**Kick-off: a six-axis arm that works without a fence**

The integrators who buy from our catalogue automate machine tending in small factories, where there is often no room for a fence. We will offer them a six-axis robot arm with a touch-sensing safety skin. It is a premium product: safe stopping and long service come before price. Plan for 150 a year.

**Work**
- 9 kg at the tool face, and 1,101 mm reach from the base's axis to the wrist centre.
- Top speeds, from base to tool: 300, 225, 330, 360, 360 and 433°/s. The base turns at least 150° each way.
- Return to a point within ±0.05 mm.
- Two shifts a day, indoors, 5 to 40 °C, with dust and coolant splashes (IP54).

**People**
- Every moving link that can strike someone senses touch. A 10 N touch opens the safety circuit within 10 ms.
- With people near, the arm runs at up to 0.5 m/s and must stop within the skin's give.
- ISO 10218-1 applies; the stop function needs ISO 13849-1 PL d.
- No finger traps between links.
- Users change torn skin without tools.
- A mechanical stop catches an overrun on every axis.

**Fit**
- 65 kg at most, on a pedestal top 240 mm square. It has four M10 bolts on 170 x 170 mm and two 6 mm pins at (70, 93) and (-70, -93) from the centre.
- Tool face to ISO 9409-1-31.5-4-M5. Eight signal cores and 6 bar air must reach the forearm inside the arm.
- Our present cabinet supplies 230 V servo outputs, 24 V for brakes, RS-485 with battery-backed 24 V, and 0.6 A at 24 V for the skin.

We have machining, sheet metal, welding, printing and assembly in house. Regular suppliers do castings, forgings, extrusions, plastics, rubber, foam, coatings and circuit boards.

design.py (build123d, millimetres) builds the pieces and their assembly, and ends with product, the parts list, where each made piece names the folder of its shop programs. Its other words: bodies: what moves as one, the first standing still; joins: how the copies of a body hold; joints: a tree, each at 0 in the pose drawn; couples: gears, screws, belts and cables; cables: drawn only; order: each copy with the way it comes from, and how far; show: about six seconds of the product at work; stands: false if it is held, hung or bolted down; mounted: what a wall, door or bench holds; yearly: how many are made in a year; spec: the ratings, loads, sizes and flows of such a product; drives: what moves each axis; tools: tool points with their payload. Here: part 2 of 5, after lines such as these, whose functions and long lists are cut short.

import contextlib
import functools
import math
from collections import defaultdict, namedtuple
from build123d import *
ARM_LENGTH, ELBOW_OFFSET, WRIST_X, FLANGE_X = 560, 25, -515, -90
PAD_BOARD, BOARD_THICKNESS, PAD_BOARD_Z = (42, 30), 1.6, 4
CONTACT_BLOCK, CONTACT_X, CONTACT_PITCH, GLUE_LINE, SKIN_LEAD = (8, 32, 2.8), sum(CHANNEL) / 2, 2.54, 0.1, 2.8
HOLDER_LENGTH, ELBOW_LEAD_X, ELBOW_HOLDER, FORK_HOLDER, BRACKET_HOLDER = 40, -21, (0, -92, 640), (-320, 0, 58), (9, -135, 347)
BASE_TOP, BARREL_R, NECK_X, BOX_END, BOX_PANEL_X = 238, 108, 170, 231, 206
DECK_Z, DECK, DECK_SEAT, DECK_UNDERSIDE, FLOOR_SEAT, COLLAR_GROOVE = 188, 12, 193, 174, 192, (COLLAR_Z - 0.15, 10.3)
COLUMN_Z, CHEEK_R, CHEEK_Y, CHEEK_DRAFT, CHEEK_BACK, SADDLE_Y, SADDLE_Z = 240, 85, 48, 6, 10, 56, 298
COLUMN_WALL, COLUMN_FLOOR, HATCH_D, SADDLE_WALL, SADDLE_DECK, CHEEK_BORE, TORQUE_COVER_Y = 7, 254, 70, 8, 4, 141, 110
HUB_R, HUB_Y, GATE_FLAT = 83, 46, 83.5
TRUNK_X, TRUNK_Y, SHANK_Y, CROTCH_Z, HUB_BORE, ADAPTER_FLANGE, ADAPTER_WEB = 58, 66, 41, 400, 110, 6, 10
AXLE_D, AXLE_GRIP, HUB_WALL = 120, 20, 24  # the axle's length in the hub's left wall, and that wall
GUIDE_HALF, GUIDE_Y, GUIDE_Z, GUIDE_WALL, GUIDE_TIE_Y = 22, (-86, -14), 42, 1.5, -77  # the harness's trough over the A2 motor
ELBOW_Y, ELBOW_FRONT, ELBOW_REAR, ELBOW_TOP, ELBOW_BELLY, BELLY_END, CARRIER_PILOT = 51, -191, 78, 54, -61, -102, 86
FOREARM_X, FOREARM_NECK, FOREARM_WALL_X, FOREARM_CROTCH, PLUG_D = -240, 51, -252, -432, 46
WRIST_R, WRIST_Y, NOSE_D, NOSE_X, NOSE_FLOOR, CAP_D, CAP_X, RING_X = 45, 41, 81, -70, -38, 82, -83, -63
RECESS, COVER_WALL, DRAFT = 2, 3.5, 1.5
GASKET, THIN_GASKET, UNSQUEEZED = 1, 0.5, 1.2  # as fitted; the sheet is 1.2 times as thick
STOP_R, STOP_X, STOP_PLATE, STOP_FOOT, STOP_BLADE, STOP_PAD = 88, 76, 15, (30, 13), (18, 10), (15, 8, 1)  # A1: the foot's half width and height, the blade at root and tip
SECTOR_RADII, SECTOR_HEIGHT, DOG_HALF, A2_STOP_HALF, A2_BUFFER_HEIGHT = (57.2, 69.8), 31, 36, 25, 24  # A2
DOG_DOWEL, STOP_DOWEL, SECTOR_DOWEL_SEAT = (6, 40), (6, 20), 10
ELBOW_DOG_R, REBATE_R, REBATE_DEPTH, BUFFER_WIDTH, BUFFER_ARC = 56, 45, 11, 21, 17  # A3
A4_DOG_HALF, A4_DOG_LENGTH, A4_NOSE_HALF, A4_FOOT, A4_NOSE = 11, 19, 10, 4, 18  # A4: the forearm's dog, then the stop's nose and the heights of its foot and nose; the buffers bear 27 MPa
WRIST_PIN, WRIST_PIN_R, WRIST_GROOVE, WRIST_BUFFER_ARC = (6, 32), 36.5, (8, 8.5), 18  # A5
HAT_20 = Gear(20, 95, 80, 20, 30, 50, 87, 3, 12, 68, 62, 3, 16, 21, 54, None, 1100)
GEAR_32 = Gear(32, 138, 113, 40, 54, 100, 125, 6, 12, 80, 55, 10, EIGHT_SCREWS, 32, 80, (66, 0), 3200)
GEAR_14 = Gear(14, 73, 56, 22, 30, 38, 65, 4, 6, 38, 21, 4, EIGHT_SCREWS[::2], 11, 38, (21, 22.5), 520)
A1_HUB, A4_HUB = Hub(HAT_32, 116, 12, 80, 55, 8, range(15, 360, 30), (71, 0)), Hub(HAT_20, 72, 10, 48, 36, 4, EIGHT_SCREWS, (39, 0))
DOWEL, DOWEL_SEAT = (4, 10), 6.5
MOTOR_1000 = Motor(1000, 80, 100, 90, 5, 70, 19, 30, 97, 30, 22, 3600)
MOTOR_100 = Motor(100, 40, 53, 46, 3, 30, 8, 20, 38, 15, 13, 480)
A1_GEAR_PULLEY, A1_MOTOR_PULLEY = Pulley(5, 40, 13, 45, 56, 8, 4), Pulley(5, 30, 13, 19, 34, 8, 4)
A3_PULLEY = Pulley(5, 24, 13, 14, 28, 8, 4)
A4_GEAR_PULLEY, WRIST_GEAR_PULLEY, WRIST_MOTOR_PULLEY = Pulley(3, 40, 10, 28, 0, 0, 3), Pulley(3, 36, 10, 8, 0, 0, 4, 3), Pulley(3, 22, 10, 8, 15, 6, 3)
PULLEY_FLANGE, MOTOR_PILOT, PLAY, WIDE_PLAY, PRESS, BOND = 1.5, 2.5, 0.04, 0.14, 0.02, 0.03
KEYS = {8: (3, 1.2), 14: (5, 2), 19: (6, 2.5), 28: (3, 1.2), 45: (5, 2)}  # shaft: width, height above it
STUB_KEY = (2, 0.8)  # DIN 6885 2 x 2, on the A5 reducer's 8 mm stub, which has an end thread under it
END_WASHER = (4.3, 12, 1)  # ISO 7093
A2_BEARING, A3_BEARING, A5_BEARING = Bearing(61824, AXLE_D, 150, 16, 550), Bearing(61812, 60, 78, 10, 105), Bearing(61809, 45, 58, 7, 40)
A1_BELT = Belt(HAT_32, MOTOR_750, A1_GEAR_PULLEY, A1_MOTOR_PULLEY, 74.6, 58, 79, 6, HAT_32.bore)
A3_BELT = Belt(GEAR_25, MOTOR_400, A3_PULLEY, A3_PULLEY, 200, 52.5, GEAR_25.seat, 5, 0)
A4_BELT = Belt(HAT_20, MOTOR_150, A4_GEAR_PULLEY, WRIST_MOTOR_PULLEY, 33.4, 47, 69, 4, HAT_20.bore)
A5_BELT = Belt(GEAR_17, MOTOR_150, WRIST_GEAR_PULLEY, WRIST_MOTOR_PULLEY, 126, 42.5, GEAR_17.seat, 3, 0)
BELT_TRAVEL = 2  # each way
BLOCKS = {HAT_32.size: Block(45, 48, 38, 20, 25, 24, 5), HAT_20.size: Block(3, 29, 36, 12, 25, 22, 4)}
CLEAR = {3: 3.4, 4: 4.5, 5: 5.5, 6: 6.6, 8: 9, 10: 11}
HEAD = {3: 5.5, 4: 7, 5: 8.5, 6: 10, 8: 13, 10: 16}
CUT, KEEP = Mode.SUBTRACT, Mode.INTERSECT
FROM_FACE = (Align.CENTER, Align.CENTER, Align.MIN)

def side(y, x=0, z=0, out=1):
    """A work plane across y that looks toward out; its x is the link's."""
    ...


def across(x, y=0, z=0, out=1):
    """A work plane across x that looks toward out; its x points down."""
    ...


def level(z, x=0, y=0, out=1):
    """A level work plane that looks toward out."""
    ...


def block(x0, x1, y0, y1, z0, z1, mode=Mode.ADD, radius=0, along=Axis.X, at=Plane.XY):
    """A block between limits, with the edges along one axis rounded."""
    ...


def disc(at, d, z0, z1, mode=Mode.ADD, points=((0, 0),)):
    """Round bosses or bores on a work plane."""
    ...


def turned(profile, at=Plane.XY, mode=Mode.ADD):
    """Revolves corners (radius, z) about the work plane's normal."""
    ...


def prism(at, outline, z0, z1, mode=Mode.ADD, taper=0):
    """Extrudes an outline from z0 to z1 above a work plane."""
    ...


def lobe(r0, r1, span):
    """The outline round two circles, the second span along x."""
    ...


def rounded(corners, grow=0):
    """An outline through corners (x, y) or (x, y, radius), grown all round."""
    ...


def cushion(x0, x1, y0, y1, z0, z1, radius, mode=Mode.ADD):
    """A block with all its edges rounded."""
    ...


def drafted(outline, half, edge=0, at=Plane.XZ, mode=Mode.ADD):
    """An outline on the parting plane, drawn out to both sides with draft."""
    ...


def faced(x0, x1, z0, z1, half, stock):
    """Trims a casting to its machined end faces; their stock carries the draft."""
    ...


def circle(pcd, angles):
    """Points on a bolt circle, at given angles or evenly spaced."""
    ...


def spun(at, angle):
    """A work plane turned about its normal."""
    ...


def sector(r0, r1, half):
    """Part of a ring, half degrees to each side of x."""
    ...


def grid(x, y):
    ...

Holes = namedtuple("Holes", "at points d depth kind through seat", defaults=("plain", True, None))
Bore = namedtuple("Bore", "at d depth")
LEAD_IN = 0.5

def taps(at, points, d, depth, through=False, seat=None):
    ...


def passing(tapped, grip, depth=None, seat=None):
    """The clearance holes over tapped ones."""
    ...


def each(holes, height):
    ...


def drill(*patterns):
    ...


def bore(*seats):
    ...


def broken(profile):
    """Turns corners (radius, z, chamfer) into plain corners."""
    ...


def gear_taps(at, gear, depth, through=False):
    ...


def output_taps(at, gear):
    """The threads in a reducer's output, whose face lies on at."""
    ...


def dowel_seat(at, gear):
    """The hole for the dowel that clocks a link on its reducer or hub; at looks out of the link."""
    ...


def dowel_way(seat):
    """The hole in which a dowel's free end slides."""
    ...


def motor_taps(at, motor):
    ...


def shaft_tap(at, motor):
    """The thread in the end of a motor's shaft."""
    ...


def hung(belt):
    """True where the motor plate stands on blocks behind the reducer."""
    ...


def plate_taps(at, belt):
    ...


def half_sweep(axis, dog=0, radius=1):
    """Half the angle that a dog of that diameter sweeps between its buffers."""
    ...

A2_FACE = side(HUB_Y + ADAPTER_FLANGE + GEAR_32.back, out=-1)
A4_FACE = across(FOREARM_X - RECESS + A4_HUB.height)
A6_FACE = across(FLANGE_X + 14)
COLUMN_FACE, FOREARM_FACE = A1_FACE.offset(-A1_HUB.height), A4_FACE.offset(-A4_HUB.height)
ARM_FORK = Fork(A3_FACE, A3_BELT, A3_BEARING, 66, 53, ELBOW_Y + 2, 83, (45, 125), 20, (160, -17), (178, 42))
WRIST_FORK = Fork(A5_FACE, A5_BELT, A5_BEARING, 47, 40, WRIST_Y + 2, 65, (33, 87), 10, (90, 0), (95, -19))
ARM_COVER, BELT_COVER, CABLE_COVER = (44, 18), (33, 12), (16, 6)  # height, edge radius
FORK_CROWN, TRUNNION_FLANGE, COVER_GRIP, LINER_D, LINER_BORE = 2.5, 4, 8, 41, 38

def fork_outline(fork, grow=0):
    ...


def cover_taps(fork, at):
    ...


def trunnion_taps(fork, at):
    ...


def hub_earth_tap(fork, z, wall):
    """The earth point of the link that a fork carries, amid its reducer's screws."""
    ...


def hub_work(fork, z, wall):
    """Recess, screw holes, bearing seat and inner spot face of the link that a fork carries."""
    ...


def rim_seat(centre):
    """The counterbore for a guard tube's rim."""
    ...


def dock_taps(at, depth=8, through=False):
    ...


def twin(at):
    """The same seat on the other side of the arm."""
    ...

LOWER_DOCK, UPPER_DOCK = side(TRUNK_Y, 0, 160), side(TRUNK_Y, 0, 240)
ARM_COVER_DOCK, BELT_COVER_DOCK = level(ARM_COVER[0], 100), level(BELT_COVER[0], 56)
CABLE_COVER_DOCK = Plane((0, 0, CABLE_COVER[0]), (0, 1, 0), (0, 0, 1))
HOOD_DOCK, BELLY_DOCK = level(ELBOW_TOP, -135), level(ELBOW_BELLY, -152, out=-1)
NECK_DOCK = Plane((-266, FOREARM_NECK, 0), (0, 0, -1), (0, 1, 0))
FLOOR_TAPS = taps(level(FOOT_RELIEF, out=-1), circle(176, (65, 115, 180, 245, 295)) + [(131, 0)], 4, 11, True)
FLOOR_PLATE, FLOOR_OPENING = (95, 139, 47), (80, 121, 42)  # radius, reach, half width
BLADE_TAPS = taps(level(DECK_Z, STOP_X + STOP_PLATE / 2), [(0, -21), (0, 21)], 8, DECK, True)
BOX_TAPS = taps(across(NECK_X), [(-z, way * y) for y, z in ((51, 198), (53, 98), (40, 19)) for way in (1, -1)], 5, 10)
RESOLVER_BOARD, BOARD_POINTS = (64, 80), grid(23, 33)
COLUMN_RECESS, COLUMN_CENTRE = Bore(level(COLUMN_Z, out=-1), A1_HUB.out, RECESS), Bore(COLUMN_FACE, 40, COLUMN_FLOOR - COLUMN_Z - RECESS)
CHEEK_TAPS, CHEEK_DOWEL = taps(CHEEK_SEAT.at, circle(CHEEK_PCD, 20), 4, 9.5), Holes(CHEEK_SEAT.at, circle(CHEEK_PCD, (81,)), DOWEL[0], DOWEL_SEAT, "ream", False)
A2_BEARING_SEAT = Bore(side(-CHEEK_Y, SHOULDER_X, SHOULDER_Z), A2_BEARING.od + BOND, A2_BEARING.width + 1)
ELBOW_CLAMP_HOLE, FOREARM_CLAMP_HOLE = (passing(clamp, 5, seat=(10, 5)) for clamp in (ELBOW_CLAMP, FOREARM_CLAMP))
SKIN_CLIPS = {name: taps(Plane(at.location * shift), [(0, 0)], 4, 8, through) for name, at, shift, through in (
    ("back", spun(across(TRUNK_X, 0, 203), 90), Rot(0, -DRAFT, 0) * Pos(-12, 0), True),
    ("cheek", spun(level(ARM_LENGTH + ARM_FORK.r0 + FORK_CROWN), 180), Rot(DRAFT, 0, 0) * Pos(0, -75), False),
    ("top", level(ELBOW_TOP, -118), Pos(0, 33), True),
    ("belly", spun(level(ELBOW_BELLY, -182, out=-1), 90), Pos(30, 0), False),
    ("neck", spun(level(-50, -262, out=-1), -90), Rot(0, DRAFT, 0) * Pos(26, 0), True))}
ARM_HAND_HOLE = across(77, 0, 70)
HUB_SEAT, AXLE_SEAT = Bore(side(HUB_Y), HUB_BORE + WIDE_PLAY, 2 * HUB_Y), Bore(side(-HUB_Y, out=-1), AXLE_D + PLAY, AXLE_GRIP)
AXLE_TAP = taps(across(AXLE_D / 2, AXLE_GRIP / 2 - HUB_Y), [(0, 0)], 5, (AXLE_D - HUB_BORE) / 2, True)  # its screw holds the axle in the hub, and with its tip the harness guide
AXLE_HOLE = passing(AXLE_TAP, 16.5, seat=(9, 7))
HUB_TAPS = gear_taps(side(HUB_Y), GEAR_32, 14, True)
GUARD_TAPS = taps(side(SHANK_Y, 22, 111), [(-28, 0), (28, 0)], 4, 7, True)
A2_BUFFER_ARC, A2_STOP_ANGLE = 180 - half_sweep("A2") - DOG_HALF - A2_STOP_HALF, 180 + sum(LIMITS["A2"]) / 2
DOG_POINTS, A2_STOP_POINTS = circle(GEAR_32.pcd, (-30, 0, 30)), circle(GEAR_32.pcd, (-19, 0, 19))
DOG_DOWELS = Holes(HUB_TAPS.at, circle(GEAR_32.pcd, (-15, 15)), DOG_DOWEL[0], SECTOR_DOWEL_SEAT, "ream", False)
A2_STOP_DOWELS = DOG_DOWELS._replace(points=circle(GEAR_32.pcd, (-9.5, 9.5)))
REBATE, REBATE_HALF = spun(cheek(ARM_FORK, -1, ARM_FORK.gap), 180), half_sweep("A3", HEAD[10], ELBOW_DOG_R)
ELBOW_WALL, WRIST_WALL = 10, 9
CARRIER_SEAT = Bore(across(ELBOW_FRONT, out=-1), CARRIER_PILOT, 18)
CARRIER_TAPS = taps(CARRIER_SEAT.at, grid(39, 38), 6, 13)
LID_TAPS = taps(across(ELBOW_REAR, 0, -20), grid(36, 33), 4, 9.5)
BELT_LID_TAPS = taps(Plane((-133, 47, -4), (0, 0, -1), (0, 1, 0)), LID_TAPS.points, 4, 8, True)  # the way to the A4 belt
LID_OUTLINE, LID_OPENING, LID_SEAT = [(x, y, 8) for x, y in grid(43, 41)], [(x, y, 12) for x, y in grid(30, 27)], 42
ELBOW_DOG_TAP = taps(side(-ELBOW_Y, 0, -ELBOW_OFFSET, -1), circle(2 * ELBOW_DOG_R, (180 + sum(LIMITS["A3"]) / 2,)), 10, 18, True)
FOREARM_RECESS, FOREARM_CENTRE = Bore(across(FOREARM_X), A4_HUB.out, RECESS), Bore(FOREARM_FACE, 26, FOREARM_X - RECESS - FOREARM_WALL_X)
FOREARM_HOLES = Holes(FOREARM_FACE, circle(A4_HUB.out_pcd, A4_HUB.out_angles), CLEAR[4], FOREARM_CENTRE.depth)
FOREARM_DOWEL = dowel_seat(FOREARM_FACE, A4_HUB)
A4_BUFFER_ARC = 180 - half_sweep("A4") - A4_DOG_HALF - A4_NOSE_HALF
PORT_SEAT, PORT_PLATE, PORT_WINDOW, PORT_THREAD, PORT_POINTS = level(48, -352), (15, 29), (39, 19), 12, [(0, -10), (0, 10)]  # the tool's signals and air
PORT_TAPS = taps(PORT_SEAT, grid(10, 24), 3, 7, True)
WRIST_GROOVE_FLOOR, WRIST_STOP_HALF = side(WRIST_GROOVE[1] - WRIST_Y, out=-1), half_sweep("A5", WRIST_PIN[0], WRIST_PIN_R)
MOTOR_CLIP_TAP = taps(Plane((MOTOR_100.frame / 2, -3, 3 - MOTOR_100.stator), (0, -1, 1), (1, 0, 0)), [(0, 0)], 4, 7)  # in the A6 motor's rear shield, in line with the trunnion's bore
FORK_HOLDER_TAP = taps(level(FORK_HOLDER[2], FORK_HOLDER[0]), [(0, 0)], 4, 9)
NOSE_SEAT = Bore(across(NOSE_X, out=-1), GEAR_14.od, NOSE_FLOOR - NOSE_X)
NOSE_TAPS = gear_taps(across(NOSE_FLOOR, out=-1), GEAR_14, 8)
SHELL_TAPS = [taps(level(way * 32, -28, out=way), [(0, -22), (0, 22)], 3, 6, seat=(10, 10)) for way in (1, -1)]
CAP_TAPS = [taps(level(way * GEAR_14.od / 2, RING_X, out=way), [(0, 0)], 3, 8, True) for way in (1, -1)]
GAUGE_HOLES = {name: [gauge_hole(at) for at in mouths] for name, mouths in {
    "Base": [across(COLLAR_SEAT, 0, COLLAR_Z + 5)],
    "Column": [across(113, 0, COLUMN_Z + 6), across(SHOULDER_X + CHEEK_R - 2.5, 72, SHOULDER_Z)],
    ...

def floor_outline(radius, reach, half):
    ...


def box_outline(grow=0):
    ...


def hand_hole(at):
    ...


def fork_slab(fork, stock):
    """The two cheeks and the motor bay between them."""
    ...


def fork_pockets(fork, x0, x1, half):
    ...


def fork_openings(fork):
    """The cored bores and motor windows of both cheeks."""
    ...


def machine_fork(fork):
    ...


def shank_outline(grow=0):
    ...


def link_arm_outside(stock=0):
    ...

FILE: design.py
def link_arm_room(stock=0):
    with BuildPart() as room:
        turned(broken([(0, -35), (75, -35, 4), (75, 32, 4), (0, 32)]), side(0))
        with BuildPart():
            drafted(shank_outline(-7), SHANK_Y - 7, 6)
            disc(side(32), 146, 0, 10, CUT)
        turned([(0, 0), (AXLE_D / 2 + 9, 0), (AXLE_D / 2 + 6, HUB_WALL), (0, HUB_WALL)], side(-HUB_Y), CUT)
        block(AXLE_D / 2, HUB_R, -HUB_Y, AXLE_GRIP - HUB_Y, -9, 9, CUT)  # a boss for the axle's screw
        disc(side(0), HUB_BORE - 6, -HUB_Y - 25, HUB_Y + 25)
        disc(AXLE_SEAT.at, AXLE_D - 6, 3 - AXLE_GRIP, 25)
        drafted(rounded([(-51, 127, 14), (51, 127, 14), (51, 296, 14), (-51, 296, 14)]), TRUNK_Y - 7, 10)
        drafted(rounded([(-50, 260, 14), (50, 260, 14), (50, 300, 100), (45, 340, 14), (-45, 340, 14), (-50, 300, 100)]), 58, 10)  # follows the trunk's taper, so that its walls are even
        cushion(-44, 44, -57, 57, 260, CROTCH_Z - 7, 8)
        block(-95, 95, -ARM_FORK.gap, ARM_FORK.gap, CROTCH_Z, ARM_LENGTH + 110, radius=24)
        fork_openings(ARM_FORK)
        prism(REBATE, sector(REBATE_R, 115, REBATE_HALF + BUFFER_ARC), -1, REBATE_DEPTH)  # the way of the A3 dog
        hand_hole(ARM_HAND_HOLE)
    return room.part


def make_link_arm():
    with BuildPart() as part:
        add(link_arm_outside())
        add(link_arm_room(), mode=CUT)
        disc(level(-GATE_FLAT), 50, -5, 0, CUT)
        bore(HUB_SEAT, AXLE_SEAT)
        machine_fork(ARM_FORK)
        drill(HUB_TAPS, DOG_DOWELS, AXLE_HOLE, SKIN_CLIPS["back"], SKIN_CLIPS["cheek"], GUARD_TAPS, GUARD_TAPS._replace(at=twin(GUARD_TAPS.at)), *GAUGE_HOLES["Link arm"])
        drill(*[dock_taps(at, 7, True) for dock in (LOWER_DOCK, UPPER_DOCK) for at in (dock, twin(dock))])
    return part.part


def elbow_profile(grow=0, front=-215, rear=100):
    return rounded([(front, ELBOW_BELLY, 18), (-85, ELBOW_BELLY, 30), (-40, -80, 40), (45, -80, 40), (rear, -58, 18), (rear, 15, 18), (10, 42, 100), (-90, ELBOW_TOP, 100), (front, ELBOW_TOP, 18)], grow)


def elbow_housing_outside(stock=0):
    with BuildPart() as part:
        drafted(elbow_profile(1.5), ELBOW_Y - 1, 8)
        for out in (1, -1):
            turned([(0, -4), (48, -4), (46, stock), (0, stock)], side(out * ELBOW_Y, 0, -ELBOW_OFFSET, out))
        turned([(0, -4), (13, -4), (11, stock), (0, stock)], each(ELBOW_DOG_TAP, 0)[0])
        faced(ELBOW_FRONT, ELBOW_REAR, -100, 100, 60, stock)
    return part.part


def elbow_housing_room(stock=0):
    with BuildPart() as room:
        drafted(elbow_profile(-5), ELBOW_Y - 7, 6)
        block(ELBOW_FRONT + CARRIER_SEAT.depth, ELBOW_REAR - 13, -60, 60, -100, 100, KEEP)
        far, near = side(ELBOW_Y - RECESS - ELBOW_WALL, 0, -ELBOW_OFFSET), side(-ELBOW_Y, 0, -ELBOW_OFFSET)
        turned([(0, -stock - 0.1), (28.5, -stock - 0.1), (28.5, 1), (40, 6), (0, 6)], far, CUT)
        turned([(0, 0), (47, 0), (45, 14), (0, 14)], near, CUT)
        turned([(0, 0), (12, 0), (10.5, -ELBOW_DOG_TAP.depth), (0, -ELBOW_DOG_TAP.depth)], each(ELBOW_DOG_TAP, 0)[0], CUT)
        disc(near, 72, -25, 30)
        disc(across(ELBOW_FRONT), CARRIER_PILOT - 6, -30, 30)
        block(ELBOW_FRONT - 30, ELBOW_FRONT + 30, -24, 24, -56, 0, radius=5)
        block(-80, 80, -LID_SEAT - 5, LID_SEAT + 5, -BELT_LID_TAPS.depth, 10, CUT, 4, at=BELT_LID_TAPS.at)
        for holes in (LID_TAPS, BELT_LID_TAPS):
            prism(holes.at, rounded(LID_OPENING), -28, 30)
    return room.part


def machine_hub(fork, z, wall):
    recess, holes, seat, spot = hub_work(fork, z, wall)
    bore(recess, seat)
    disc(holes.at, spot, -wall - 5, -wall, CUT)
    drill(holes, dowel_seat(holes.at, fork.belt.gear), hub_earth_tap(fork, z, wall))


def make_elbow_housing():
    with BuildPart() as part:
        add(elbow_housing_outside())
        add(elbow_housing_room(), mode=CUT)
        block(-200, 0, -60, 60, ELBOW_TOP, 70, CUT)
        block(-200, BELLY_END, -60, 60, -70, ELBOW_BELLY, CUT)
        block(-80, 80, -LID_SEAT, LID_SEAT, 0, 10, CUT, at=BELT_LID_TAPS.at)
        machine_hub(ARM_FORK, -ELBOW_OFFSET, ELBOW_WALL)
        bore(CARRIER_SEAT)
        drill(CARRIER_TAPS, LID_TAPS, BELT_LID_TAPS, ELBOW_DOG_TAP, ELBOW_CLAMP_HOLE, dock_taps(HOOD_DOCK, 7, True), dock_taps(BELLY_DOCK, 7, True))
        drill(SKIN_CLIPS["top"], SKIN_CLIPS["belly"], *GAUGE_HOLES["Elbow housing"])
    return part.part


def port_outline():
    return rounded([(x, y, 5) for x, y in grid(*PORT_PLATE)])


def port_window():
    with BuildSketch() as outline:
        SlotOverall(*PORT_WINDOW, rotation=90)
    return outline.sketch


def forearm_outside(stock=0):
    with BuildPart() as part:
        drafted(rounded([(-215, -50, 14), (-215, 50, 14), (-350, 50, 80), (-425, 40, 14), (-425, -40, 14), (-350, -50, 80)]), FOREARM_NECK, 11)
        fork_slab(WRIST_FORK, stock)
        fork_pockets(WRIST_FORK, 47, 78, 22)
        x, _, z = FORK_HOLDER
        drafted(rounded([(x - 14, 44), (x + 14, 44), (x + 10, z + 1.5), (x - 10, z + 1.5)]), 10)
        (x, _, z), (length, width) = PORT_SEAT.origin, PORT_PLATE
        drafted(rounded([(x - length - 5, z - 5), (x, z - 5), (x, z + 3), (x - length - 1, z + 3)]), width + 2)
        faced(-600, FOREARM_X, -80, 80, 70, stock)
        with BuildPart():  # the A4 dog, in line with the lower wall
            end, flank = FOREARM_X + A4_DOG_LENGTH + stock, 60 * math.tan(math.radians(A4_DOG_HALF))
            drafted(rounded([(FOREARM_X - 4, -49.5), (end, -49.5), (end, -39), (FOREARM_X - 4, -39)]), 13)
            prism(Plane.YZ, rounded([(0, 0), (flank, -60), (-flank, -60)], stock), FOREARM_X - 10, FOREARM_X + 30, KEEP)
    return part.part


def forearm_room(stock=0):
    with BuildPart() as room:
        drafted(rounded([(FOREARM_WALL_X + 2, -44, 9), (FOREARM_WALL_X + 2, 44, 9), (-350, 44, 80), (FOREARM_CROTCH + 7, 35, 9), (FOREARM_CROTCH + 7, -35, 9), (-350, -44, 80)]), FOREARM_NECK - 6, 6)
        turned([(0, -stock - 0.1), (21.5, -stock - 0.1), (21.5, 0.5), (25, 3), (0, 3)], across(FOREARM_WALL_X), CUT)
        prism(PORT_SEAT, port_outline(), -PORT_TAPS.depth, 0, CUT)
        disc(FOREARM_FACE, FOREARM_CENTRE.d - 6, -20, 35)
        disc(across(FOREARM_CROTCH), PLUG_D, -10, 20)
        block(WRIST_X - 90, FOREARM_CROTCH, -WRIST_FORK.gap - 0.5, WRIST_FORK.gap + 0.5, -75, 75, radius=14, along=Axis.Z)
        fork_openings(WRIST_FORK)
    return room.part


def make_forearm():
    with BuildPart() as part:
        add(forearm_outside())
        add(forearm_room(), mode=CUT)
        disc(across(FOREARM_X), 82.5, 0, 30, CUT)  # the dog's inner side, which clears the reducer
        machine_fork(WRIST_FORK)
        disc(across(FOREARM_WALL_X), 44, -5, 0, CUT)
        disc(FORK_HOLDER_TAP.at, 50, 0, 5, CUT)
        block(-40, PORT_PLATE[0] + 1, -60, 60, 0, 5, CUT, at=PORT_SEAT)
        prism(PORT_SEAT, port_window(), -PORT_TAPS.depth - 1, 0, CUT)
        bore(FOREARM_RECESS, FOREARM_CENTRE, rim_seat(FOREARM_CENTRE))
        drill(FOREARM_HOLES, FOREARM_DOWEL, FORK_HOLDER_TAP, PORT_TAPS, FOREARM_CLAMP_HOLE, SKIN_CLIPS["neck"], dock_taps(NECK_DOCK, 6, True), dock_taps(twin(NECK_DOCK), 6, True), *GAUGE_HOLES["Forearm"])
    return part.part


def wrist_body_outside(stock=0):
    with BuildPart() as part:
        turned([(0, -WRIST_Y - stock), (WRIST_R - 1, -WRIST_Y - stock), (WRIST_R, 0), (WRIST_R - 1, WRIST_Y + stock), (0, WRIST_Y + stock)], side(0))
        disc(across(0), NOSE_D, NOSE_X - 10, -10)
        faced(NOSE_X, 60, -60, 60, 50, stock)
    return part.part


def wrist_body_room(stock=0):
    inner = WRIST_Y - RECESS - WRIST_WALL
    with BuildPart() as room:
        turned(broken([(0, -28), (39, -28, 3), (39, inner + 3, 3), (25, inner + 3), (22.5, inner + 0.5), (22.5, inner - stock - 0.1), (0, inner - stock - 0.1)]), side(0))
        block(-60, -21, -50, 50, -50, 50, CUT)
        disc(across(0), 56, NOSE_X, -15)
        disc(across(0), NOSE_SEAT.d - 5, NOSE_X - 30, NOSE_FLOOR - stock)
        disc(side(0), 53, -WRIST_Y - 25, -10)
    return room.part


def arc_slot(radius, start, end, width):
    """A slot with round ends along a circle, between two angles."""
    with BuildSketch() as outline:
        with BuildLine():
            middle = CenterArc((0, 0), radius, start, end - start)
        SlotArc(middle, width)
    return outline.sketch


WRIST_GROOVE_END = WRIST_STOP_HALF + WRIST_BUFFER_ARC - math.degrees(WRIST_GROOVE[0] / 2 / WRIST_PIN_R)


def wrist_groove():
    return arc_slot(WRIST_PIN_R, -WRIST_GROOVE_END, WRIST_GROOVE_END, WRIST_GROOVE[0])


def make_wrist_body():
    with BuildPart() as part:
        add(wrist_body_outside())
        add(wrist_body_room(), mode=CUT)
        machine_hub(WRIST_FORK, 0, WRIST_WALL)
        bore(NOSE_SEAT)
        prism(WRIST_GROOVE_FLOOR, wrist_groove(), 0, WRIST_GROOVE[1], CUT)
        drill(NOSE_TAPS, *SHELL_TAPS, *[passing(holes, 4) for holes in CAP_TAPS], *GAUGE_HOLES["Wrist body"])
    return part.part


def cover_holes(fork, height, dock):
    screws = passing(cover_taps(fork, Plane.XY), COVER_GRIP, seat=(7.6, height - COVER_GRIP))
    return screws, dock_taps(dock, 7, True)


def cover_outside(fork, height, edge, stock=0):
    with BuildPart() as part:
        prism(Plane.XY, fork_outline(fork), -stock, height, taper=DRAFT)
        fillet(part.edges().group_by(Axis.Z)[-1], edge)
    return part.part


def cover_room(fork, height, edge, dock):
    with BuildPart() as room:
        prism(Plane.XY, fork_outline(fork, -COVER_WALL), -4, height - COVER_WALL, taper=DRAFT)
        fillet(room.edges().group_by(Axis.Z)[-1], edge - COVER_WALL)
        for x, y in cover_taps(fork, Plane.XY).points:
            turned([(0, -4), (6, -4), (7, height), (0, height)], level(0, x, y), CUT)
        for point in dock_taps(dock).points:
            turned([(0, -7), (4.5, -7), (6, 0), (0, 0)], Plane(dock.from_local_coords(point)), CUT)
        prism(Plane.XY, fork_outline(fork, -COVER_WALL - 0.5), -2, -25, taper=DRAFT)
    return room.part


def cover(fork, height, edge, dock):
    with BuildPart() as part:
        add(cover_outside(fork, height, edge))
        add(cover_room(fork, height, edge, dock), mode=CUT)
        drill(*cover_holes(fork, height, dock))
    return part.part


def make_arm_cover():
    return cover(ARM_FORK, *ARM_COVER, ARM_COVER_DOCK)


def make_belt_cover():
    return cover(WRIST_FORK, *BELT_COVER, BELT_COVER_DOCK)


def make_cable_cover():
    return cover(WRIST_FORK, *CABLE_COVER, CABLE_COVER_DOCK)


# ================================================================ turned and milled pieces
def lathe_piece(profile, *holes):
    with BuildPart() as part:
        turned(profile)
        drill(*holes)
    return part.part


A2_MOTOR_Z, A2_FLANGE_Z = GEAR_32.back + 4 + ADAPTER_WEB, GEAR_32.back + ADAPTER_FLANGE
A2_ADAPTER_PROFILE = broken([(GEAR_32.rear / 2, GEAR_32.back, LEAD_IN), (GEAR_32.od / 2, GEAR_32.back, LEAD_IN), (GEAR_32.od / 2, A2_FLANGE_Z, LEAD_IN), ((HUB_BORE - PLAY) / 2, A2_FLANGE_Z), ((HUB_BORE - PLAY) / 2, A2_MOTOR_Z, 1),
                             (MOTOR_1000.pilot / 2, A2_MOTOR_Z, LEAD_IN), (MOTOR_1000.pilot / 2, A2_MOTOR_Z - ADAPTER_WEB), (GEAR_32.rear / 2, A2_MOTOR_Z - ADAPTER_WEB)])
A2_ADAPTER_HOLES = [passing(gear_taps(level(A2_FLANGE_Z, out=-1), GEAR_32, 0), ADAPTER_FLANGE), passing(motor_taps(level(A2_MOTOR_Z, out=-1), MOTOR_1000), 4.5, seat=(9, 5.5)),
                    Holes(level(GEAR_32.back, out=-1), DOG_DOWELS.points, DOG_DOWEL[0] + 0.1, ADAPTER_FLANGE)]
A2_ADAPTER_HOLES.append(taps(A2_ADAPTER_HOLES[0].at, circle(GEAR_32.pcd, (105, 285)), 6, ADAPTER_FLANGE, True))  # jacking threads
AXLE_END = CHEEK_Y + A2_BEARING_SEAT.depth - HUB_Y
AXLE_PROFILE = broken([(HUB_BORE / 2, -AXLE_GRIP, LEAD_IN), ((AXLE_D - PLAY) / 2, -AXLE_GRIP, 1), ((AXLE_D - PLAY) / 2, AXLE_END, 1), (HUB_BORE / 2, AXLE_END, 2)])
AXLE_THREAD = AXLE_TAP._replace(at=Plane(AXLE_SEAT.at.location.inverse() * AXLE_TAP.at.location))


def make_shoulder_adapter():
    """Joins the A2 motor to its reducer. The three come out to the right as one."""
    return lathe_piece(A2_ADAPTER_PROFILE, *A2_ADAPTER_HOLES)


def make_shoulder_axle():
    return lathe_piece(AXLE_PROFILE, AXLE_THREAD)


def make_harness_guide():
    """A trough that carries the harness through A2, with 2 mm of air between it and the motor. Its ring lies in the axle."""
    ring = side(-HUB_Y)
    with BuildPart() as part:
        disc(ring, HUB_BORE, 0, HUB_WALL)
        disc(ring, HUB_BORE - 5, 0, HUB_WALL, CUT)
        block(-60, 60, *GUIDE_Y, GUIDE_Z, 60, CUT)
        block(-60, 60, -HUB_Y, HUB_WALL - HUB_Y, GUIDE_Z, GUIDE_Z + GUIDE_WALL)
        block(-GUIDE_HALF, GUIDE_HALF, *GUIDE_Y, GUIDE_Z, GUIDE_Z + 8)
        block(2 - GUIDE_HALF, GUIDE_HALF - 2, *GUIDE_Y, GUIDE_Z + GUIDE_WALL, 60, CUT)
        disc(side(0), HUB_BORE - 0.5, *GUIDE_Y, KEEP)
        disc(AXLE_TAP.at, AXLE_TAP.d + 0.1, -10, 0, CUT)
    return part.part


COVER_STEP = A2_FACE.origin.Y - TORQUE_COVER_Y
TORQUE_COVER_PROFILE = broken([(0, COVER_STEP), (GEAR_32.out / 2, COVER_STEP), (GEAR_32.out / 2, COVER_STEP - RECESS, LEAD_IN), ((CHEEK_BORE - WIDE_PLAY) / 2, COVER_STEP - RECESS, 1), ((CHEEK_BORE - WIDE_PLAY) / 2, 0),
                               (78.5, 0), (78.5, 5), (75, 9), (60, 12), (38, 14.5), (0, 14.5)])
TORQUE_COVER_HOLES = [passing(CHEEK_TAPS._replace(at=Plane.XY), 4, seat=(8.5, 7)), Holes(level(COVER_STEP + 8), circle(GEAR_32.out_pcd, GEAR_32.out_angles), CLEAR[10], 8, seat=(17, 11)),
                      Holes(spun(level(3), A2_STOP_ANGLE), A2_STOP_POINTS, CLEAR[6], 3 + RECESS - COVER_STEP, seat=(11, 10))]
TORQUE_COVER_DOWELS = [dowel_seat(level(COVER_STEP, out=-1), GEAR_32), dowel_way(CHEEK_DOWEL._replace(at=Plane.XY)),
                       A2_STOP_DOWELS._replace(at=spun(level(COVER_STEP - RECESS, out=-1), -A2_STOP_ANGLE))]
DOG_HOLES, SECTOR_TAPS = Holes(level(0, out=-1), DOG_POINTS, CLEAR[6], SECTOR_HEIGHT), taps(level(0, out=-1), A2_STOP_POINTS, 6, 18)
DOG_WAYS, A2_STOP_WAYS = (Holes(level(0, out=-1), seats.points, seats.d + 0.1, seats.depth + 0.2, through=False) for seats in (DOG_DOWELS, A2_STOP_DOWELS))


def make_torque_cover():
    return lathe_piece(TORQUE_COVER_PROFILE, *TORQUE_COVER_HOLES, *TORQUE_COVER_DOWELS)


def stop_sector(half, height, *holes):
    with BuildPart() as part:
        prism(Plane.XY, sector(*SECTOR_RADII, half), 0, height)
        drill(*holes)
    return part.part

def make_a2_dog():
    """Lies under three of the reducer's screws; its dowels stand in the link arm's hub."""
    return stop_sector(DOG_HALF, SECTOR_HEIGHT, DOG_HOLES, DOG_WAYS)


def make_a2_stop():
    return stop_sector(A2_STOP_HALF, SECTOR_HEIGHT, SECTOR_TAPS, A2_STOP_WAYS)


def make_shoulder_buffer():
    return stop_sector(A2_BUFFER_ARC / 2, A2_BUFFER_HEIGHT)


def make_a4_stop():
    """Lies under five of the A4 reducer's screws. The forearm's dog passes over their heads and meets the nose."""
    with BuildPart() as part:
        prism(Plane.XY, sector(40.5, 47.3, 66), 0, A4_FOOT)
        prism(Plane.XY, sector(40.5, 50, A4_NOSE_HALF), A4_FOOT - 1, A4_NOSE)
        drill(Holes(level(A4_FOOT), circle(HAT_20.pcd, range(-60, 90, 30)), CLEAR[3], A4_FOOT, seat=(6.5, A4_NOSE - A4_FOOT)))
    return part.part


def make_a4_buffer():
    with BuildPart() as part:
        prism(Plane.XY, sector(41.5, 49, A4_BUFFER_ARC / 2), 0, A4_DOG_LENGTH)
    return part.part


def trunnion_profile(fork):
    """The reducer locates the joint, so the bearing floats: a sliding seat, with the shoulder 0.3 off."""
    r, shoulder = fork.bearing.bore / 2, fork.gap - 2 - fork.half
    end, pilot = shoulder - fork.bearing.width, r + 2 - PLAY / 2
    inside, flare = (LINER_D / 2, LEAD_IN) if fork is WRIST_FORK else (r - 4, 2)
    return broken([(inside, end, flare), (r - PLAY / 2, end, LEAD_IN), (r - PLAY / 2, shoulder + 0.3), (pilot, shoulder + 0.3, LEAD_IN), (pilot, 0), (r + 13, 0), (r + 13, TRUNNION_FLANGE, LEAD_IN), (inside, TRUNNION_FLANGE, flare)])


def trunnion_holes(fork):
    """Four screw holes and two jacking threads."""
    return passing(trunnion_taps(fork, Plane.XY), TRUNNION_FLANGE), taps(level(TRUNNION_FLANGE), circle(fork.bearing.bore + 16, (90, 270)), 4, TRUNNION_FLANGE, True)


def make_elbow_trunnion():
    return lathe_piece(trunnion_profile(ARM_FORK), *trunnion_holes(ARM_FORK))


def make_wrist_trunnion():
    return lathe_piece(trunnion_profile(WRIST_FORK), *trunnion_holes(WRIST_FORK))


LINER_PRESS = 0.08  # on the radius: in the cold, acetal shrinks away from aluminium
LINER_END = WRIST_Y - A5_BEARING.width - WRIST_FORK.half
LINER_PROFILE = broken([(LINER_BORE / 2, LINER_END - 1.5, 1), (LINER_D / 2 + 1.5, LINER_END - 1.5), (LINER_D / 2 + 1.5, LINER_END), (LINER_D / 2 + LINER_PRESS, LINER_END), (LINER_D / 2 + LINER_PRESS, TRUNNION_FLANGE, 0.3), (LINER_BORE / 2, TRUNNION_FLANGE, LEAD_IN)])


def make_trunnion_liner():
    """The coil of the A6 leads opens and closes in it."""
    return lathe_piece(LINER_PROFILE)


# The tool face is ISO 9409-1-31.5-4-M5, with three more threads between those four.
FLANGE = A6_FACE.origin.X - FLANGE_X
FLANGE_PROFILE = broken([(0, -3), ((GEAR_14.bore - PLAY) / 2, -3, LEAD_IN), ((GEAR_14.bore - PLAY) / 2, 0), (20, 0, LEAD_IN), (20, FLANGE, LEAD_IN), (10, FLANGE, LEAD_IN), (10, FLANGE - 6), (0, FLANGE - 6)])
FLANGE_HOLES = [taps(level(FLANGE), circle(31.5, range(-135, 180, 45)), 5, 7), Holes(level(FLANGE), circle(31.5, (180,)), 5, 7, "ream", False),
                Holes(level(4), circle(GEAR_14.out_pcd, GEAR_14.out_angles), CLEAR[4], 4, seat=(7.5, FLANGE - 4))]
FLANGE_DOWEL = dowel_seat(level(0, out=-1), GEAR_14)._replace(depth=5)


def make_tool_flange():
    return lathe_piece(FLANGE_PROFILE, *FLANGE_HOLES, FLANGE_DOWEL)


CAP = NOSE_X - CAP_X
CAP_PROFILE = broken([(29, -10, LEAD_IN), ((GEAR_14.od - PLAY) / 2, -10, LEAD_IN), ((GEAR_14.od - PLAY) / 2, 0), (CAP_D / 2, 0), (CAP_D / 2, 6.5), (39.5, 9), (36, 11), (25, CAP), (20.5, CAP), (20.5, CAP - 2), (25, CAP - 2), (25, 5, LEAD_IN), (29, 5)])
CAP_HOLES = [holes._replace(at=across(way * GEAR_14.od / 2, 0, NOSE_X - RING_X, way)) for holes, way in zip(CAP_TAPS, (1, -1))]


def make_seal_cap():
    return lathe_piece(CAP_PROFILE, *CAP_HOLES)


ADAPTER = NOSE_FLOOR - A6_FACE.origin.X - GEAR_14.back
ADAPTER_PROFILE = broken([(GEAR_14.rear / 2, 0, 0.3), ((GEAR_14.od - PLAY) / 2, 0, LEAD_IN), ((GEAR_14.od - PLAY) / 2, ADAPTER, LEAD_IN), (MOTOR_100.pilot / 2, ADAPTER, LEAD_IN), (MOTOR_100.pilot / 2, 4), (GEAR_14.rear / 2, 4)])
ADAPTER_HOLES = [passing(gear_taps(level(ADAPTER, out=-1), GEAR_14, 0), ADAPTER), passing(motor_taps(level(ADAPTER, out=-1), MOTOR_100), 4, seat=(6, ADAPTER - 4))]


def make_wrist_adapter():
    return lathe_piece(ADAPTER_PROFILE, *ADAPTER_HOLES)


CARRIER, CARRIER_SPIGOT = 23, 3
CARRIER_FLOOR = ELBOW_FRONT - A4_FACE.origin.X - HAT_20.back
CARRIER_OUTLINE = [(x, y, 12) for x, y in ((0.5 - ELBOW_TOP, -50), (-0.5 - ELBOW_BELLY, -50), (-0.5 - ELBOW_BELLY, 50), (0.5 - ELBOW_TOP, 50))]
CARRIER_BORES = [Bore(level(CARRIER), HAT_20.od + 1, CARRIER - CARRIER_FLOOR), Bore(level(CARRIER_FLOOR), HAT_20.rear, CARRIER_FLOOR + CARRIER_SPIGOT)]
CARRIER_HOLES = [gear_taps(level(CARRIER_FLOOR), HAT_20, 7), passing(CARRIER_TAPS._replace(at=Plane.XY), 14, seat=(10.5, CARRIER - 14)), plate_taps(level(CARRIER_FLOOR + HAT_20.back, out=-1), A4_BELT)]


def make_gear_carrier():
    with BuildPart() as part:
        prism(Plane.XY, rounded(CARRIER_OUTLINE), 0, CARRIER)
        turned(broken([(0, -CARRIER_SPIGOT), ((CARRIER_PILOT - PLAY) / 2, -CARRIER_SPIGOT, LEAD_IN), ((CARRIER_PILOT - PLAY) / 2, 0), (0, 0)]))
        bore(*CARRIER_BORES)
        drill(*CARRIER_HOLES)
    return part.part


HUB_GRIP = 4


def hub_profile(hub):
    """A skirt centres it on the reducer's output, and a spigot centres the link on it."""
    inside, skirt, spigot, shoulder = hub.gear.bore / 2, hub.gear.out / 2, (hub.out - PLAY) / 2, hub.height - RECESS - 0.5
    return broken([(inside, 0, LEAD_IN), (skirt, 0), (skirt, -RECESS, LEAD_IN), (hub.od / 2, -RECESS, LEAD_IN), (hub.od / 2, shoulder, LEAD_IN), (spigot, shoulder), (spigot, hub.height, LEAD_IN), (inside, hub.height, LEAD_IN)])


def hub_holes(hub):
    gear, top = hub.gear, level(hub.height)
    return [Holes(level(HUB_GRIP), circle(gear.out_pcd, gear.out_angles), CLEAR[gear.out_screw], HUB_GRIP, seat=(HEAD[gear.out_screw] + 0.5, hub.height - HUB_GRIP)),
            taps(top, circle(hub.out_pcd, hub.out_angles), hub.out_screw, hub.height, True), dowel_way(dowel_seat(level(hub.height, out=-1), hub))]


def make_a1_hub():
    return lathe_piece(hub_profile(A1_HUB), *hub_holes(A1_HUB))


def make_a4_hub():
    return lathe_piece(hub_profile(A4_HUB), *hub_holes(A4_HUB))


def block_holes(belt):
    seat = BLOCKS[belt.gear.size]
    return Holes(level(seat.height), circle(seat.screws, 2), CLEAR[seat.screw], seat.height)


def motor_block(belt):
    seat = BLOCKS[belt.gear.size]
    with BuildPart() as part:
        Box(seat.length, seat.width, seat.height, align=FROM_FACE)
        drill(block_holes(belt))
    return part.part


def make_a1_motor_block():
    return motor_block(A1_BELT)


def make_a4_motor_block():
    return motor_block(A4_BELT)


def tube_profile(belt, hub, seat):
    """A guard tube: its rim is shut in between the link and the hub."""
    r, head, end = belt.hollow / 2 - 0.5, seat.d / 2 - 0.06, hub.height + belt.plate_z
    inside, rim, back = r - (2 if r > 10 else 1.5), rim_seat(seat).d / 2 - 0.15, 0.1 - rim_seat(seat).depth
    return broken([(inside, -seat.depth, 2), (head, -seat.depth, 1), (head, back), (rim, back), (rim, 0, 0.3), (r, 0), (r, end, 0.3), (inside, end, LEAD_IN)])


def make_base_tube():
    return lathe_piece(tube_profile(A1_BELT, A1_HUB, COLUMN_CENTRE))


def make_forearm_tube():
    return lathe_piece(tube_profile(A4_BELT, A4_HUB, FOREARM_CENTRE))


Groove = namedtuple("Groove", "cord depth root flare corner")  # the belt's cord above the tips; the groove's depth, root radius, flank angle and tip radius
HTD = {3: Groove(0.38, 1.3, 1.05, 10, 0.25), 5: Groove(0.57, 2.2, 1.65, 8, 0.5)}


def tip_radius(pulley):
    return round(pulley.pitch * pulley.teeth / math.tau - HTD[pulley.pitch].cord, 2)


def pulley_profile(pulley):
    r, teeth_end = tip_radius(pulley), PULLEY_FLANGE + pulley.width
    hub = [(pulley.hub_d / 2, teeth_end), (pulley.hub_d / 2, teeth_end + pulley.hub, 0.3)] if pulley.hub else []
    recess = [(END_WASHER[1] / 2 + 1, z) for z in (teeth_end, teeth_end - pulley.recess)] if pulley.recess else []
    return broken([(pulley.bore / 2, 0, 0.3), (r + 2, 0), (r + 2, PULLEY_FLANGE), (r, PULLEY_FLANGE), (r, teeth_end, 0.3), *hub, *recess, (pulley.bore / 2, teeth_end + pulley.hub - pulley.recess, 0.3)])


def end_tap(pulley, at):
    """The thread in the end of a shouldered shaft, which stops 0.3 short of the washer; at is the shoulder."""
    return taps(at.offset(PULLEY_FLANGE + pulley.width - pulley.recess - 0.3), [(0, 0)], pulley.screw, 2.5 * pulley.screw)


def pulley_key(pulley):
    return STUB_KEY if pulley.recess else KEYS[pulley.bore]


def pulley_tap(pulley):
    r = pulley.hub_d / 2 if pulley.hub else tip_radius(pulley)
    z = PULLEY_FLANGE + (pulley.width + pulley.hub / 2 if pulley.hub else pulley.width / 2)
    return taps(across(-r, 0, z, -1), [(0, 0)], pulley.screw, r - pulley.bore / 2, True)


def tooth_outline(pulley):
    """HTD grooves: a round root, flared flanks and rounded tips."""
    groove, tip = HTD[pulley.pitch], tip_radius(pulley)
    gap = lobe(groove.root, groove.root + math.sin(math.radians(groove.flare)), 1)
    with BuildSketch() as outline:
        Circle(tip)
        with PolarLocations(tip - groove.depth + groove.root, pulley.teeth, 180 / pulley.teeth):
            add(gap, mode=CUT)
        fillet([corner for corner in outline.vertices() if math.isclose(math.hypot(corner.X, corner.Y), tip, abs_tol=0.001) and abs(corner.Y) > 0.001], groove.corner)
    return outline.sketch


def pulley_piece(pulley):
    key, height = pulley_key(pulley)
    with BuildPart() as part:
        turned(pulley_profile(pulley))
        with BuildSketch(Plane.XY.offset(PULLEY_FLANGE)):
            Circle(tip_radius(pulley) + 1)
            add(tooth_outline(pulley), mode=CUT)
        extrude(amount=pulley.width, mode=CUT)
        block(0, pulley.bore / 2 + height + 0.2, -key / 2, key / 2, -1, 30, CUT)
        if not pulley.recess:
            drill(pulley_tap(pulley))
    return part.part


def make_base_gear_pulley():
    return pulley_piece(A1_GEAR_PULLEY)


def make_base_motor_pulley():
    return pulley_piece(A1_MOTOR_PULLEY)


def make_elbow_pulley():
    return pulley_piece(A3_PULLEY)


def make_forearm_gear_pulley():
    return pulley_piece(A4_GEAR_PULLEY)


def make_wrist_gear_pulley():
    return pulley_piece(WRIST_GEAR_PULLEY)


def make_wrist_motor_pulley():
    return pulley_piece(WRIST_MOTOR_PULLEY)


# ================================================================ sheet pieces and boards
LID = 2


def motor_plate(belt):
    """The slots let the plate slide to tension the belt."""
    fixing, half = plate_taps(Plane.XY, belt), belt.motor.frame / 2 + 1
    edge, (x, y), end = 1.5 * fixing.d + 0.5 + BELT_TRAVEL, fixing.points[0], belt.span + half
    y += CLEAR[fixing.d] / 2 + belt.plate
    if hung(belt):
        flank = [(fixing.points[1][0] - edge, y, 4), (x + edge, y, 4), (x + edge + y - half, half, 4), (end, half, 6)]
    else:
        flank = [(belt.span - half - edge - 2, y, 4), (x + edge + 1, y, 4), (end, half - 3, 4)]
    with BuildPart() as part:
        with BuildSketch():
            add(rounded(flank + [(x, -y, r) for x, y, r in flank[::-1]]))
            with Locations(*fixing.points):
                SlotCenterToCenter(2 * BELT_TRAVEL, CLEAR[fixing.d], mode=CUT)
            with Locations((belt.span, 0)):
                Circle(belt.motor.pilot / 2 + 0.15, mode=CUT)
                with Locations(*motor_taps(Plane.XY, belt.motor).points):
                    Circle(CLEAR[belt.motor.screw] / 2, mode=CUT)
            if hung(belt):
                Circle(belt.hollow / 2 + BELT_TRAVEL, mode=CUT)
        extrude(amount=belt.plate)
    return part.part


def make_a1_motor_plate():
    return motor_plate(A1_BELT)


def make_a3_motor_plate():
    return motor_plate(A3_BELT)


def make_a4_motor_plate():
    return motor_plate(A4_BELT)


def make_a5_motor_plate():
    return motor_plate(A5_BELT)


def flat(outline, thickness, holes, opening=None):
    """A lid, or with an opening a gasket, which keeps a land round each screw."""
    with BuildPart() as part:
        with BuildSketch():
            add(outline)
            if opening:
                add(opening, mode=CUT)
                with Locations(*holes.points):
                    Circle(1.8 * holes.d - 1)
            with Locations(*holes.points):
                Circle(CLEAR[holes.d] / 2, mode=CUT)
        extrude(amount=thickness)
    return part.part


def make_floor_plate():
    return flat(floor_outline(*FLOOR_PLATE), LID, FLOOR_TAPS)


def make_floor_gasket():
    return flat(floor_outline(*FLOOR_PLATE), THIN_GASKET * UNSQUEEZED, FLOOR_TAPS, floor_outline(*FLOOR_OPENING))


def make_elbow_lid():
    return flat(rounded(LID_OUTLINE), LID, LID_TAPS)


def make_lid_gasket():
    return flat(rounded(LID_OUTLINE), THIN_GASKET * UNSQUEEZED, LID_TAPS, rounded(LID_OPENING))


def make_port_plate():
    with BuildPart() as part:
        add(flat(port_outline(), LID, PORT_TAPS))
        disc(Plane.XY, PORT_THREAD + 0.2, 0, LID, CUT, PORT_POINTS)
    return part.part


def make_port_gasket():
    return flat(port_outline(), THIN_GASKET * UNSQUEEZED, PORT_TAPS, port_window())


def blade_blank():
    (half, foot), (root, tip), top = STOP_FOOT, STOP_BLADE, BASE_TOP - DECK_Z
    flank = [(half, 0), (half, foot, 2), (root / 2, foot, 4), (tip / 2, top - STOP_PAD[1] - 1), (tip / 2, top)]
    with BuildPart() as part:
        prism(Plane.XY, rounded(flank + [(-x, *rest) for x, *rest in flank[::-1]]), 0, STOP_PLATE)
    return part.part


BLADE_HOLES = passing(BLADE_TAPS._replace(at=Plane((0, 0, STOP_PLATE / 2), (0, 0, 1), (0, 1, 0))), STOP_FOOT[1])


def make_a1_stop():
    """A blade that stands the drive's peak torque (4.5 kN). In a crash it bends at 14 kN, takes up the energy, and is then changed."""
    with BuildPart() as part:
        add(blade_blank())
        drill(BLADE_HOLES)
    return part.part


def make_stop_pad():
    with BuildPart() as part:
        with BuildSketch():
            RectangleRounded(*STOP_PAD[:2], 2)
        extrude(amount=STOP_PAD[2])
    return part.part


def cradle(blank, radius, dog, height):
    """A buffer with a hollow that takes the whole width of a round dog, which comes to rest on x. Turned over, it serves the other end."""
    with BuildPart() as part:
        with BuildSketch():
            add(blank)
            Rectangle(4 * radius, 2 * radius, align=(Align.CENTER, Align.MIN), mode=KEEP)
            with Locations((radius, 0)):
                Circle(dog / 2 + 0.05, mode=CUT)
        extrude(amount=height / 2, both=True)
    return part.part


def make_buffer():
    blank = sector(ELBOW_DOG_R - BUFFER_WIDTH / 2, ELBOW_DOG_R + BUFFER_WIDTH / 2, REBATE_HALF + BUFFER_ARC - half_sweep("A3"))
    return cradle(blank, ELBOW_DOG_R, HEAD[10], REBATE_DEPTH)


def make_wrist_buffer():
    return cradle(arc_slot(WRIST_PIN_R, -10, WRIST_GROOVE_END - half_sweep("A5"), WRIST_GROOVE[0] - 0.1), WRIST_PIN_R, WRIST_PIN[0], WRIST_GROOVE[1])


def fork_gasket(fork):
    return flat(fork_outline(fork), GASKET * UNSQUEEZED, cover_taps(fork, Plane.XY), fork_outline(fork, -4))


def make_arm_gasket():
    return fork_gasket(ARM_FORK)


def make_wrist_gasket():
    return fork_gasket(WRIST_FORK)


def make_box_gasket():
    return flat(box_outline(), GASKET * UNSQUEEZED, BOX_TAPS._replace(points=[(y, -x) for x, y in BOX_TAPS.points]), box_outline(-9))


PUMP_X, CONTACT_PINS = -8, [(x * CONTACT_PITCH / 2, (k - 2.5) * CONTACT_PITCH) for x in (-1, 1) for k in range(6)]  # a row that comes in and one that goes on


def make_pad_board():
    with BuildPart() as part:
        with BuildSketch():
            Rectangle(*PAD_BOARD)
            with Locations((PUMP_X, 0)):
                Circle(1.35, mode=CUT)
        extrude(amount=BOARD_THICKNESS)
    return part.part


def make_resolver_board():
    with BuildPart() as part:
        with BuildSketch():
            Rectangle(*RESOLVER_BOARD)
            with Locations(*BOARD_POINTS):
                Circle(1.6, mode=CUT)
        extrude(amount=BOARD_THICKNESS)
    return part.part


# ================================================================ bought units
SEAL = (5, 4)  # radial height, width
SHAFT_IN = {GEAR_32.size: MOTOR_1000.reach - ADAPTER_WEB - 1, GEAR_14.size: MOTOR_100.reach - ADAPTER + 3}  # how far a motor's shaft goes into its wave generator


def raceway(gear, gap):
    """The crossed-roller track between output and housing."""
    r, z = gear.out / 2 + gap, 7 + gear.size / 4
    return [(r, z - 2.5), (r + 2.5, z), (r, z + 2.5)]


def input_shaft(gear, belt=None, motor=None):
    return belt.driven.bore + 12 * bool(belt.driven.recess) if belt else motor.shaft + 12


def web(gear):
    """The thickness of the output's flange."""
    return max(3 * gear.out_screw + 1, 9 + gear.size // 4)


def make_gear_housing(gear, **driver):
    """Circular spline and outer ring of the output bearing."""
    r, pilot, shaft, teeth = gear.out / 2, (gear.pilot - PLAY) / 2, input_shaft(gear, **driver) / 2 + 0.03, gear.spline / 2 - 0.95
    with BuildPart() as part:
        turned(broken([(r + SEAL[0], 3), (pilot, 3, LEAD_IN), (pilot, gear.seat), ((gear.od - PLAY) / 2, gear.seat), ((gear.od - PLAY) / 2, gear.back), ((gear.rear - PLAY) / 2, gear.back), ((gear.rear - PLAY) / 2, gear.back + 4, LEAD_IN),
                       (shaft, gear.back + 4), (shaft, gear.back - 1), (teeth, gear.back - 1), (teeth, gear.seat), (r + 3, gear.seat), (r + 3, 12 + gear.size / 4), (r + 0.03, 12 + gear.size / 4),
                       *raceway(gear, 0.03)[::-1], (r + 0.03, 3 + SEAL[1]), (r + SEAL[0], 3 + SEAL[1])]))
        disc(Plane.XY, CLEAR[gear.screw], gear.seat, gear.back, CUT, circle(gear.pcd, gear.count))
        if gear is GEAR_32:
            disc(Plane.XY, DOG_DOWEL[0] + PLAY, gear.seat, gear.back, CUT, DOG_DOWELS.points)
    return part.part


def make_gear_output(gear):
    """Flexspline and inner ring of the output bearing."""
    r, flange, teeth = gear.out / 2, web(gear), gear.spline / 2 - 1
    with BuildPart() as part:
        turned(broken([(gear.bore / 2, 0), (r - PLAY / 2, 0, 0.3), (r - PLAY / 2, 2.5), (r, 2.5), *raceway(gear, 0), (r, flange + 1), (teeth, flange + 1), (teeth, gear.back - 2), (teeth - 0.8, gear.back - 2), (teeth - 0.8, flange), (gear.bore / 2, flange)]))
        drill(output_taps(Plane.XY, gear))
        if gear.dowel:
            disc(Plane.XY, DOWEL[0] + PLAY, 0, 6, CUT, dowel_seat(Plane.XY, gear).points)
    return part.part


def key(shaft, z0, z1, mode=Mode.ADD, size=None):
    width, height = size or KEYS[shaft]
    block(shaft / 2 - 1, shaft / 2 + height, -width / 2, width / 2, z0, z1, mode)


def pulley_seats(belt):
    """Where the flanges of the reducer's and the motor's pulley lie: on opposite edges of the belt."""
    near, far = belt.teeth_z - PULLEY_FLANGE, belt.teeth_z + belt.driven.width + PULLEY_FLANGE
    return (level(far, out=-1), level(near, belt.span)) if hung(belt) else (level(near), level(far, belt.span, out=-1))


def make_wave_generator(gear, belt=None, motor=None):
    shaft = input_shaft(gear, belt, motor)
    end = belt.teeth_z + belt.driven.width + (PULLEY_FLANGE if hung(belt) else belt.driven.hub) if belt else gear.back + 3
    if shouldered := belt and belt.driven.recess:
        end = belt.teeth_z - PULLEY_FLANGE
    with BuildPart() as part:
        disc(Plane.XY, gear.spline - 3.66, gear.seat, gear.back - 1.05)
        disc(Plane.XY, shaft - 0.02, web(gear) + 0.05, end)
        disc(Plane.XY, max(shaft, gear.bore + 4), web(gear) + 0.05, gear.seat)
        if motor:  # a sliding bore with a keyway; a screw draws the shaft's end against its floor
            tip = end - SHAFT_IN[gear.size]
            disc(Plane.XY, motor.shaft + 0.01, tip, end, CUT)
            key(motor.shaft, tip, end, CUT)
            disc(Plane.XY, CLEAR[shaft_tap(Plane.XY, motor).d], 0, tip, CUT)
        elif shouldered:
            thread = end_tap(belt.driven, level(end))
            disc(Plane.XY, belt.driven.bore - 0.02, end, thread.at.origin.Z)
            key(belt.driven.bore, end, thread.at.origin.Z, size=pulley_key(belt.driven))
            drill(thread)
        else:
            key(shaft, gear.back + 6, end)
            if belt.hollow:
                disc(Plane.XY, belt.hollow, 0, end, CUT)
    return part.part


def motor_frame(motor, z0, z1):
    half = motor.frame / 2
    block(-half, half, -half, half, z0, z1)
    disc(Plane.XY, motor.corner, z0, z1, KEEP)


def stator_taps(motor):
    return [motor_taps(Plane.XY, motor), *[MOTOR_CLIP_TAP] * (motor is MOTOR_100)]


def make_stator(motor):
    """Wound stator in its frame, with the two bearing shields."""
    with BuildPart() as part:
        motor_frame(motor, -motor.stator, 0)
        disc(Plane.XY, motor.pilot - PLAY, 0, MOTOR_PILOT)
        disc(Plane.XY, motor.shaft + 0.04, -motor.stator, MOTOR_PILOT, CUT)
        disc(Plane.XY, motor.frame / 2 + 1, 6 - motor.stator, -8, CUT)
        drill(*stator_taps(motor))
    return part.part


def make_rotor(motor):
    """Keyed shaft with magnets, brake disc and resolver rotor."""
    brake = -motor.stator - motor.brake / 2
    with BuildPart() as part:
        disc(Plane.XY, motor.shaft - 0.02, 3 - motor.stator - motor.brake - motor.sensor, motor.reach)
        disc(Plane.XY, motor.frame / 2, 6.05 - motor.stator, -8.05)
        disc(Plane.XY, 0.7 * motor.frame, brake - 1.5, brake + 1.5)
        key(motor.shaft, 6, motor.reach)
        drill(shaft_tap(Plane.XY, motor))
    return part.part


def make_brake(motor):
    middle = -motor.stator - motor.brake / 2
    with BuildPart() as part:
        motor_frame(motor, -motor.stator - motor.brake, -motor.stator)
        disc(Plane.XY, motor.shaft + 1, -200, 0, CUT)
        disc(Plane.XY, 0.7 * motor.frame + 2, middle - 1.7, middle + 1.7, CUT)
    return part.part


def motor_plug(motor, way):
    """The mouth of the power (1) or resolver (-1) socket."""
    return motor.frame / 2 - 3, way * motor.frame / 8, -motor.stator - motor.brake - motor.sensor / 2


def make_resolver(motor):
    """Resolver in the rear cap, which carries both sockets."""
    top = -motor.stator - motor.brake
    with BuildPart() as part:
        disc(Plane.XY, 0.75 * motor.frame, top - motor.sensor, top)
        for way in (1, -1):
            x, y, z = motor_plug(motor, way)
            block(0, x, y - motor.frame / 10, y + motor.frame / 10, z - 5, top)
        disc(Plane.XY, motor.shaft + 2, top - motor.sensor + 2, top, CUT)
    return part.part


def belt_length(belt):
    big, small = (pulley.pitch * pulley.teeth for pulley in (belt.driven, belt.driver))
    return belt.driven.pitch * round((2 * belt.span + (big + small) / 2 + ((big - small) / math.tau) ** 2 / belt.span) / belt.driven.pitch)


def make_belt(belt):  # the belt's teeth are left off
    r0, r1, back = tip_radius(belt.driven), tip_radius(belt.driver), 0.35 * belt.driven.pitch
    with BuildPart() as part:
        with BuildSketch(Plane.XY.offset(0.5)):
            add(lobe(r0 + back, r1 + back, belt.span))
            add(lobe(r0, r1, belt.span), mode=CUT)
        extrude(amount=belt.driven.width - 1)
    return part.part


def make_seal(shaft):
    """The rubber jacket is 0.3 larger than its bore; the lip is drawn as it lies on the shaft."""
    r, height, width = shaft / 2, SEAL[0] + 0.15, SEAL[1]
    return lathe_piece([(r + 1, 0), (r + height, 0), (r + height, width), (r + height - 1.5, width), (r + height - 1.5, 1.5), (r + 2, 1.5), (r + 1.3, width - 0.5), (r, width - 0.5), (r, 2)])


def make_bearing_ring(bearing, outer):
    race, middle = (bearing.bore + bearing.od) / 4 + 0.03 * outer - 0.5, bearing.width / 2
    seat = (bearing.od if outer else bearing.bore) / 2
    return lathe_piece(broken([(seat, 0, 0.3), (race, 0), (race, middle - 1.5), (race + 1.5, middle), (race, middle + 1.5), (race, bearing.width), (seat, bearing.width, 0.3)]))


def hex_socket(across_flats, z0, z1):
    with BuildSketch(Plane.XY.offset(z0)) as hexagon:
        RegularPolygon(across_flats / 2, 6, major_radius=False)
    extrude(hexagon.sketch, z1 - z0, mode=CUT)


def make_screw(d, length):
    with BuildPart() as part:
        turned(broken([(0, -length), (d / 2, -length, 0.1 * d), (d / 2, 0), (HEAD[d] / 2, 0), (HEAD[d] / 2, d, 0.08 * d), (0, d)]))
        hex_socket({3: 2.5, 4: 3, 5: 4, 6: 5, 8: 6, 10: 8}[d], 0.45 * d, d)
    return part.part


def make_button_screw(d, length):
    with BuildPart() as part:
        turned(broken([(0, -length), (d / 2, -length, 0.12 * d), (d / 2, 0), (0.95 * d, 0), (0.95 * d, 0.08 * d), (0.86 * d, 0.22 * d), (0.65 * d, 0.42 * d), (0.4 * d, 0.55 * d), (0, 0.55 * d)]))
        hex_socket({3: 2, 4: 2.5}[d], 0.22 * d, d)
    return part.part


def make_set_screw(d, length):
    with BuildPart() as part:
        turned(broken([(0, -length), (d / 2, -length, 0.12 * d), (d / 2, 0), (0, 0)]))
        hex_socket(d / 2, -0.4 * length, 0)
    return part.part
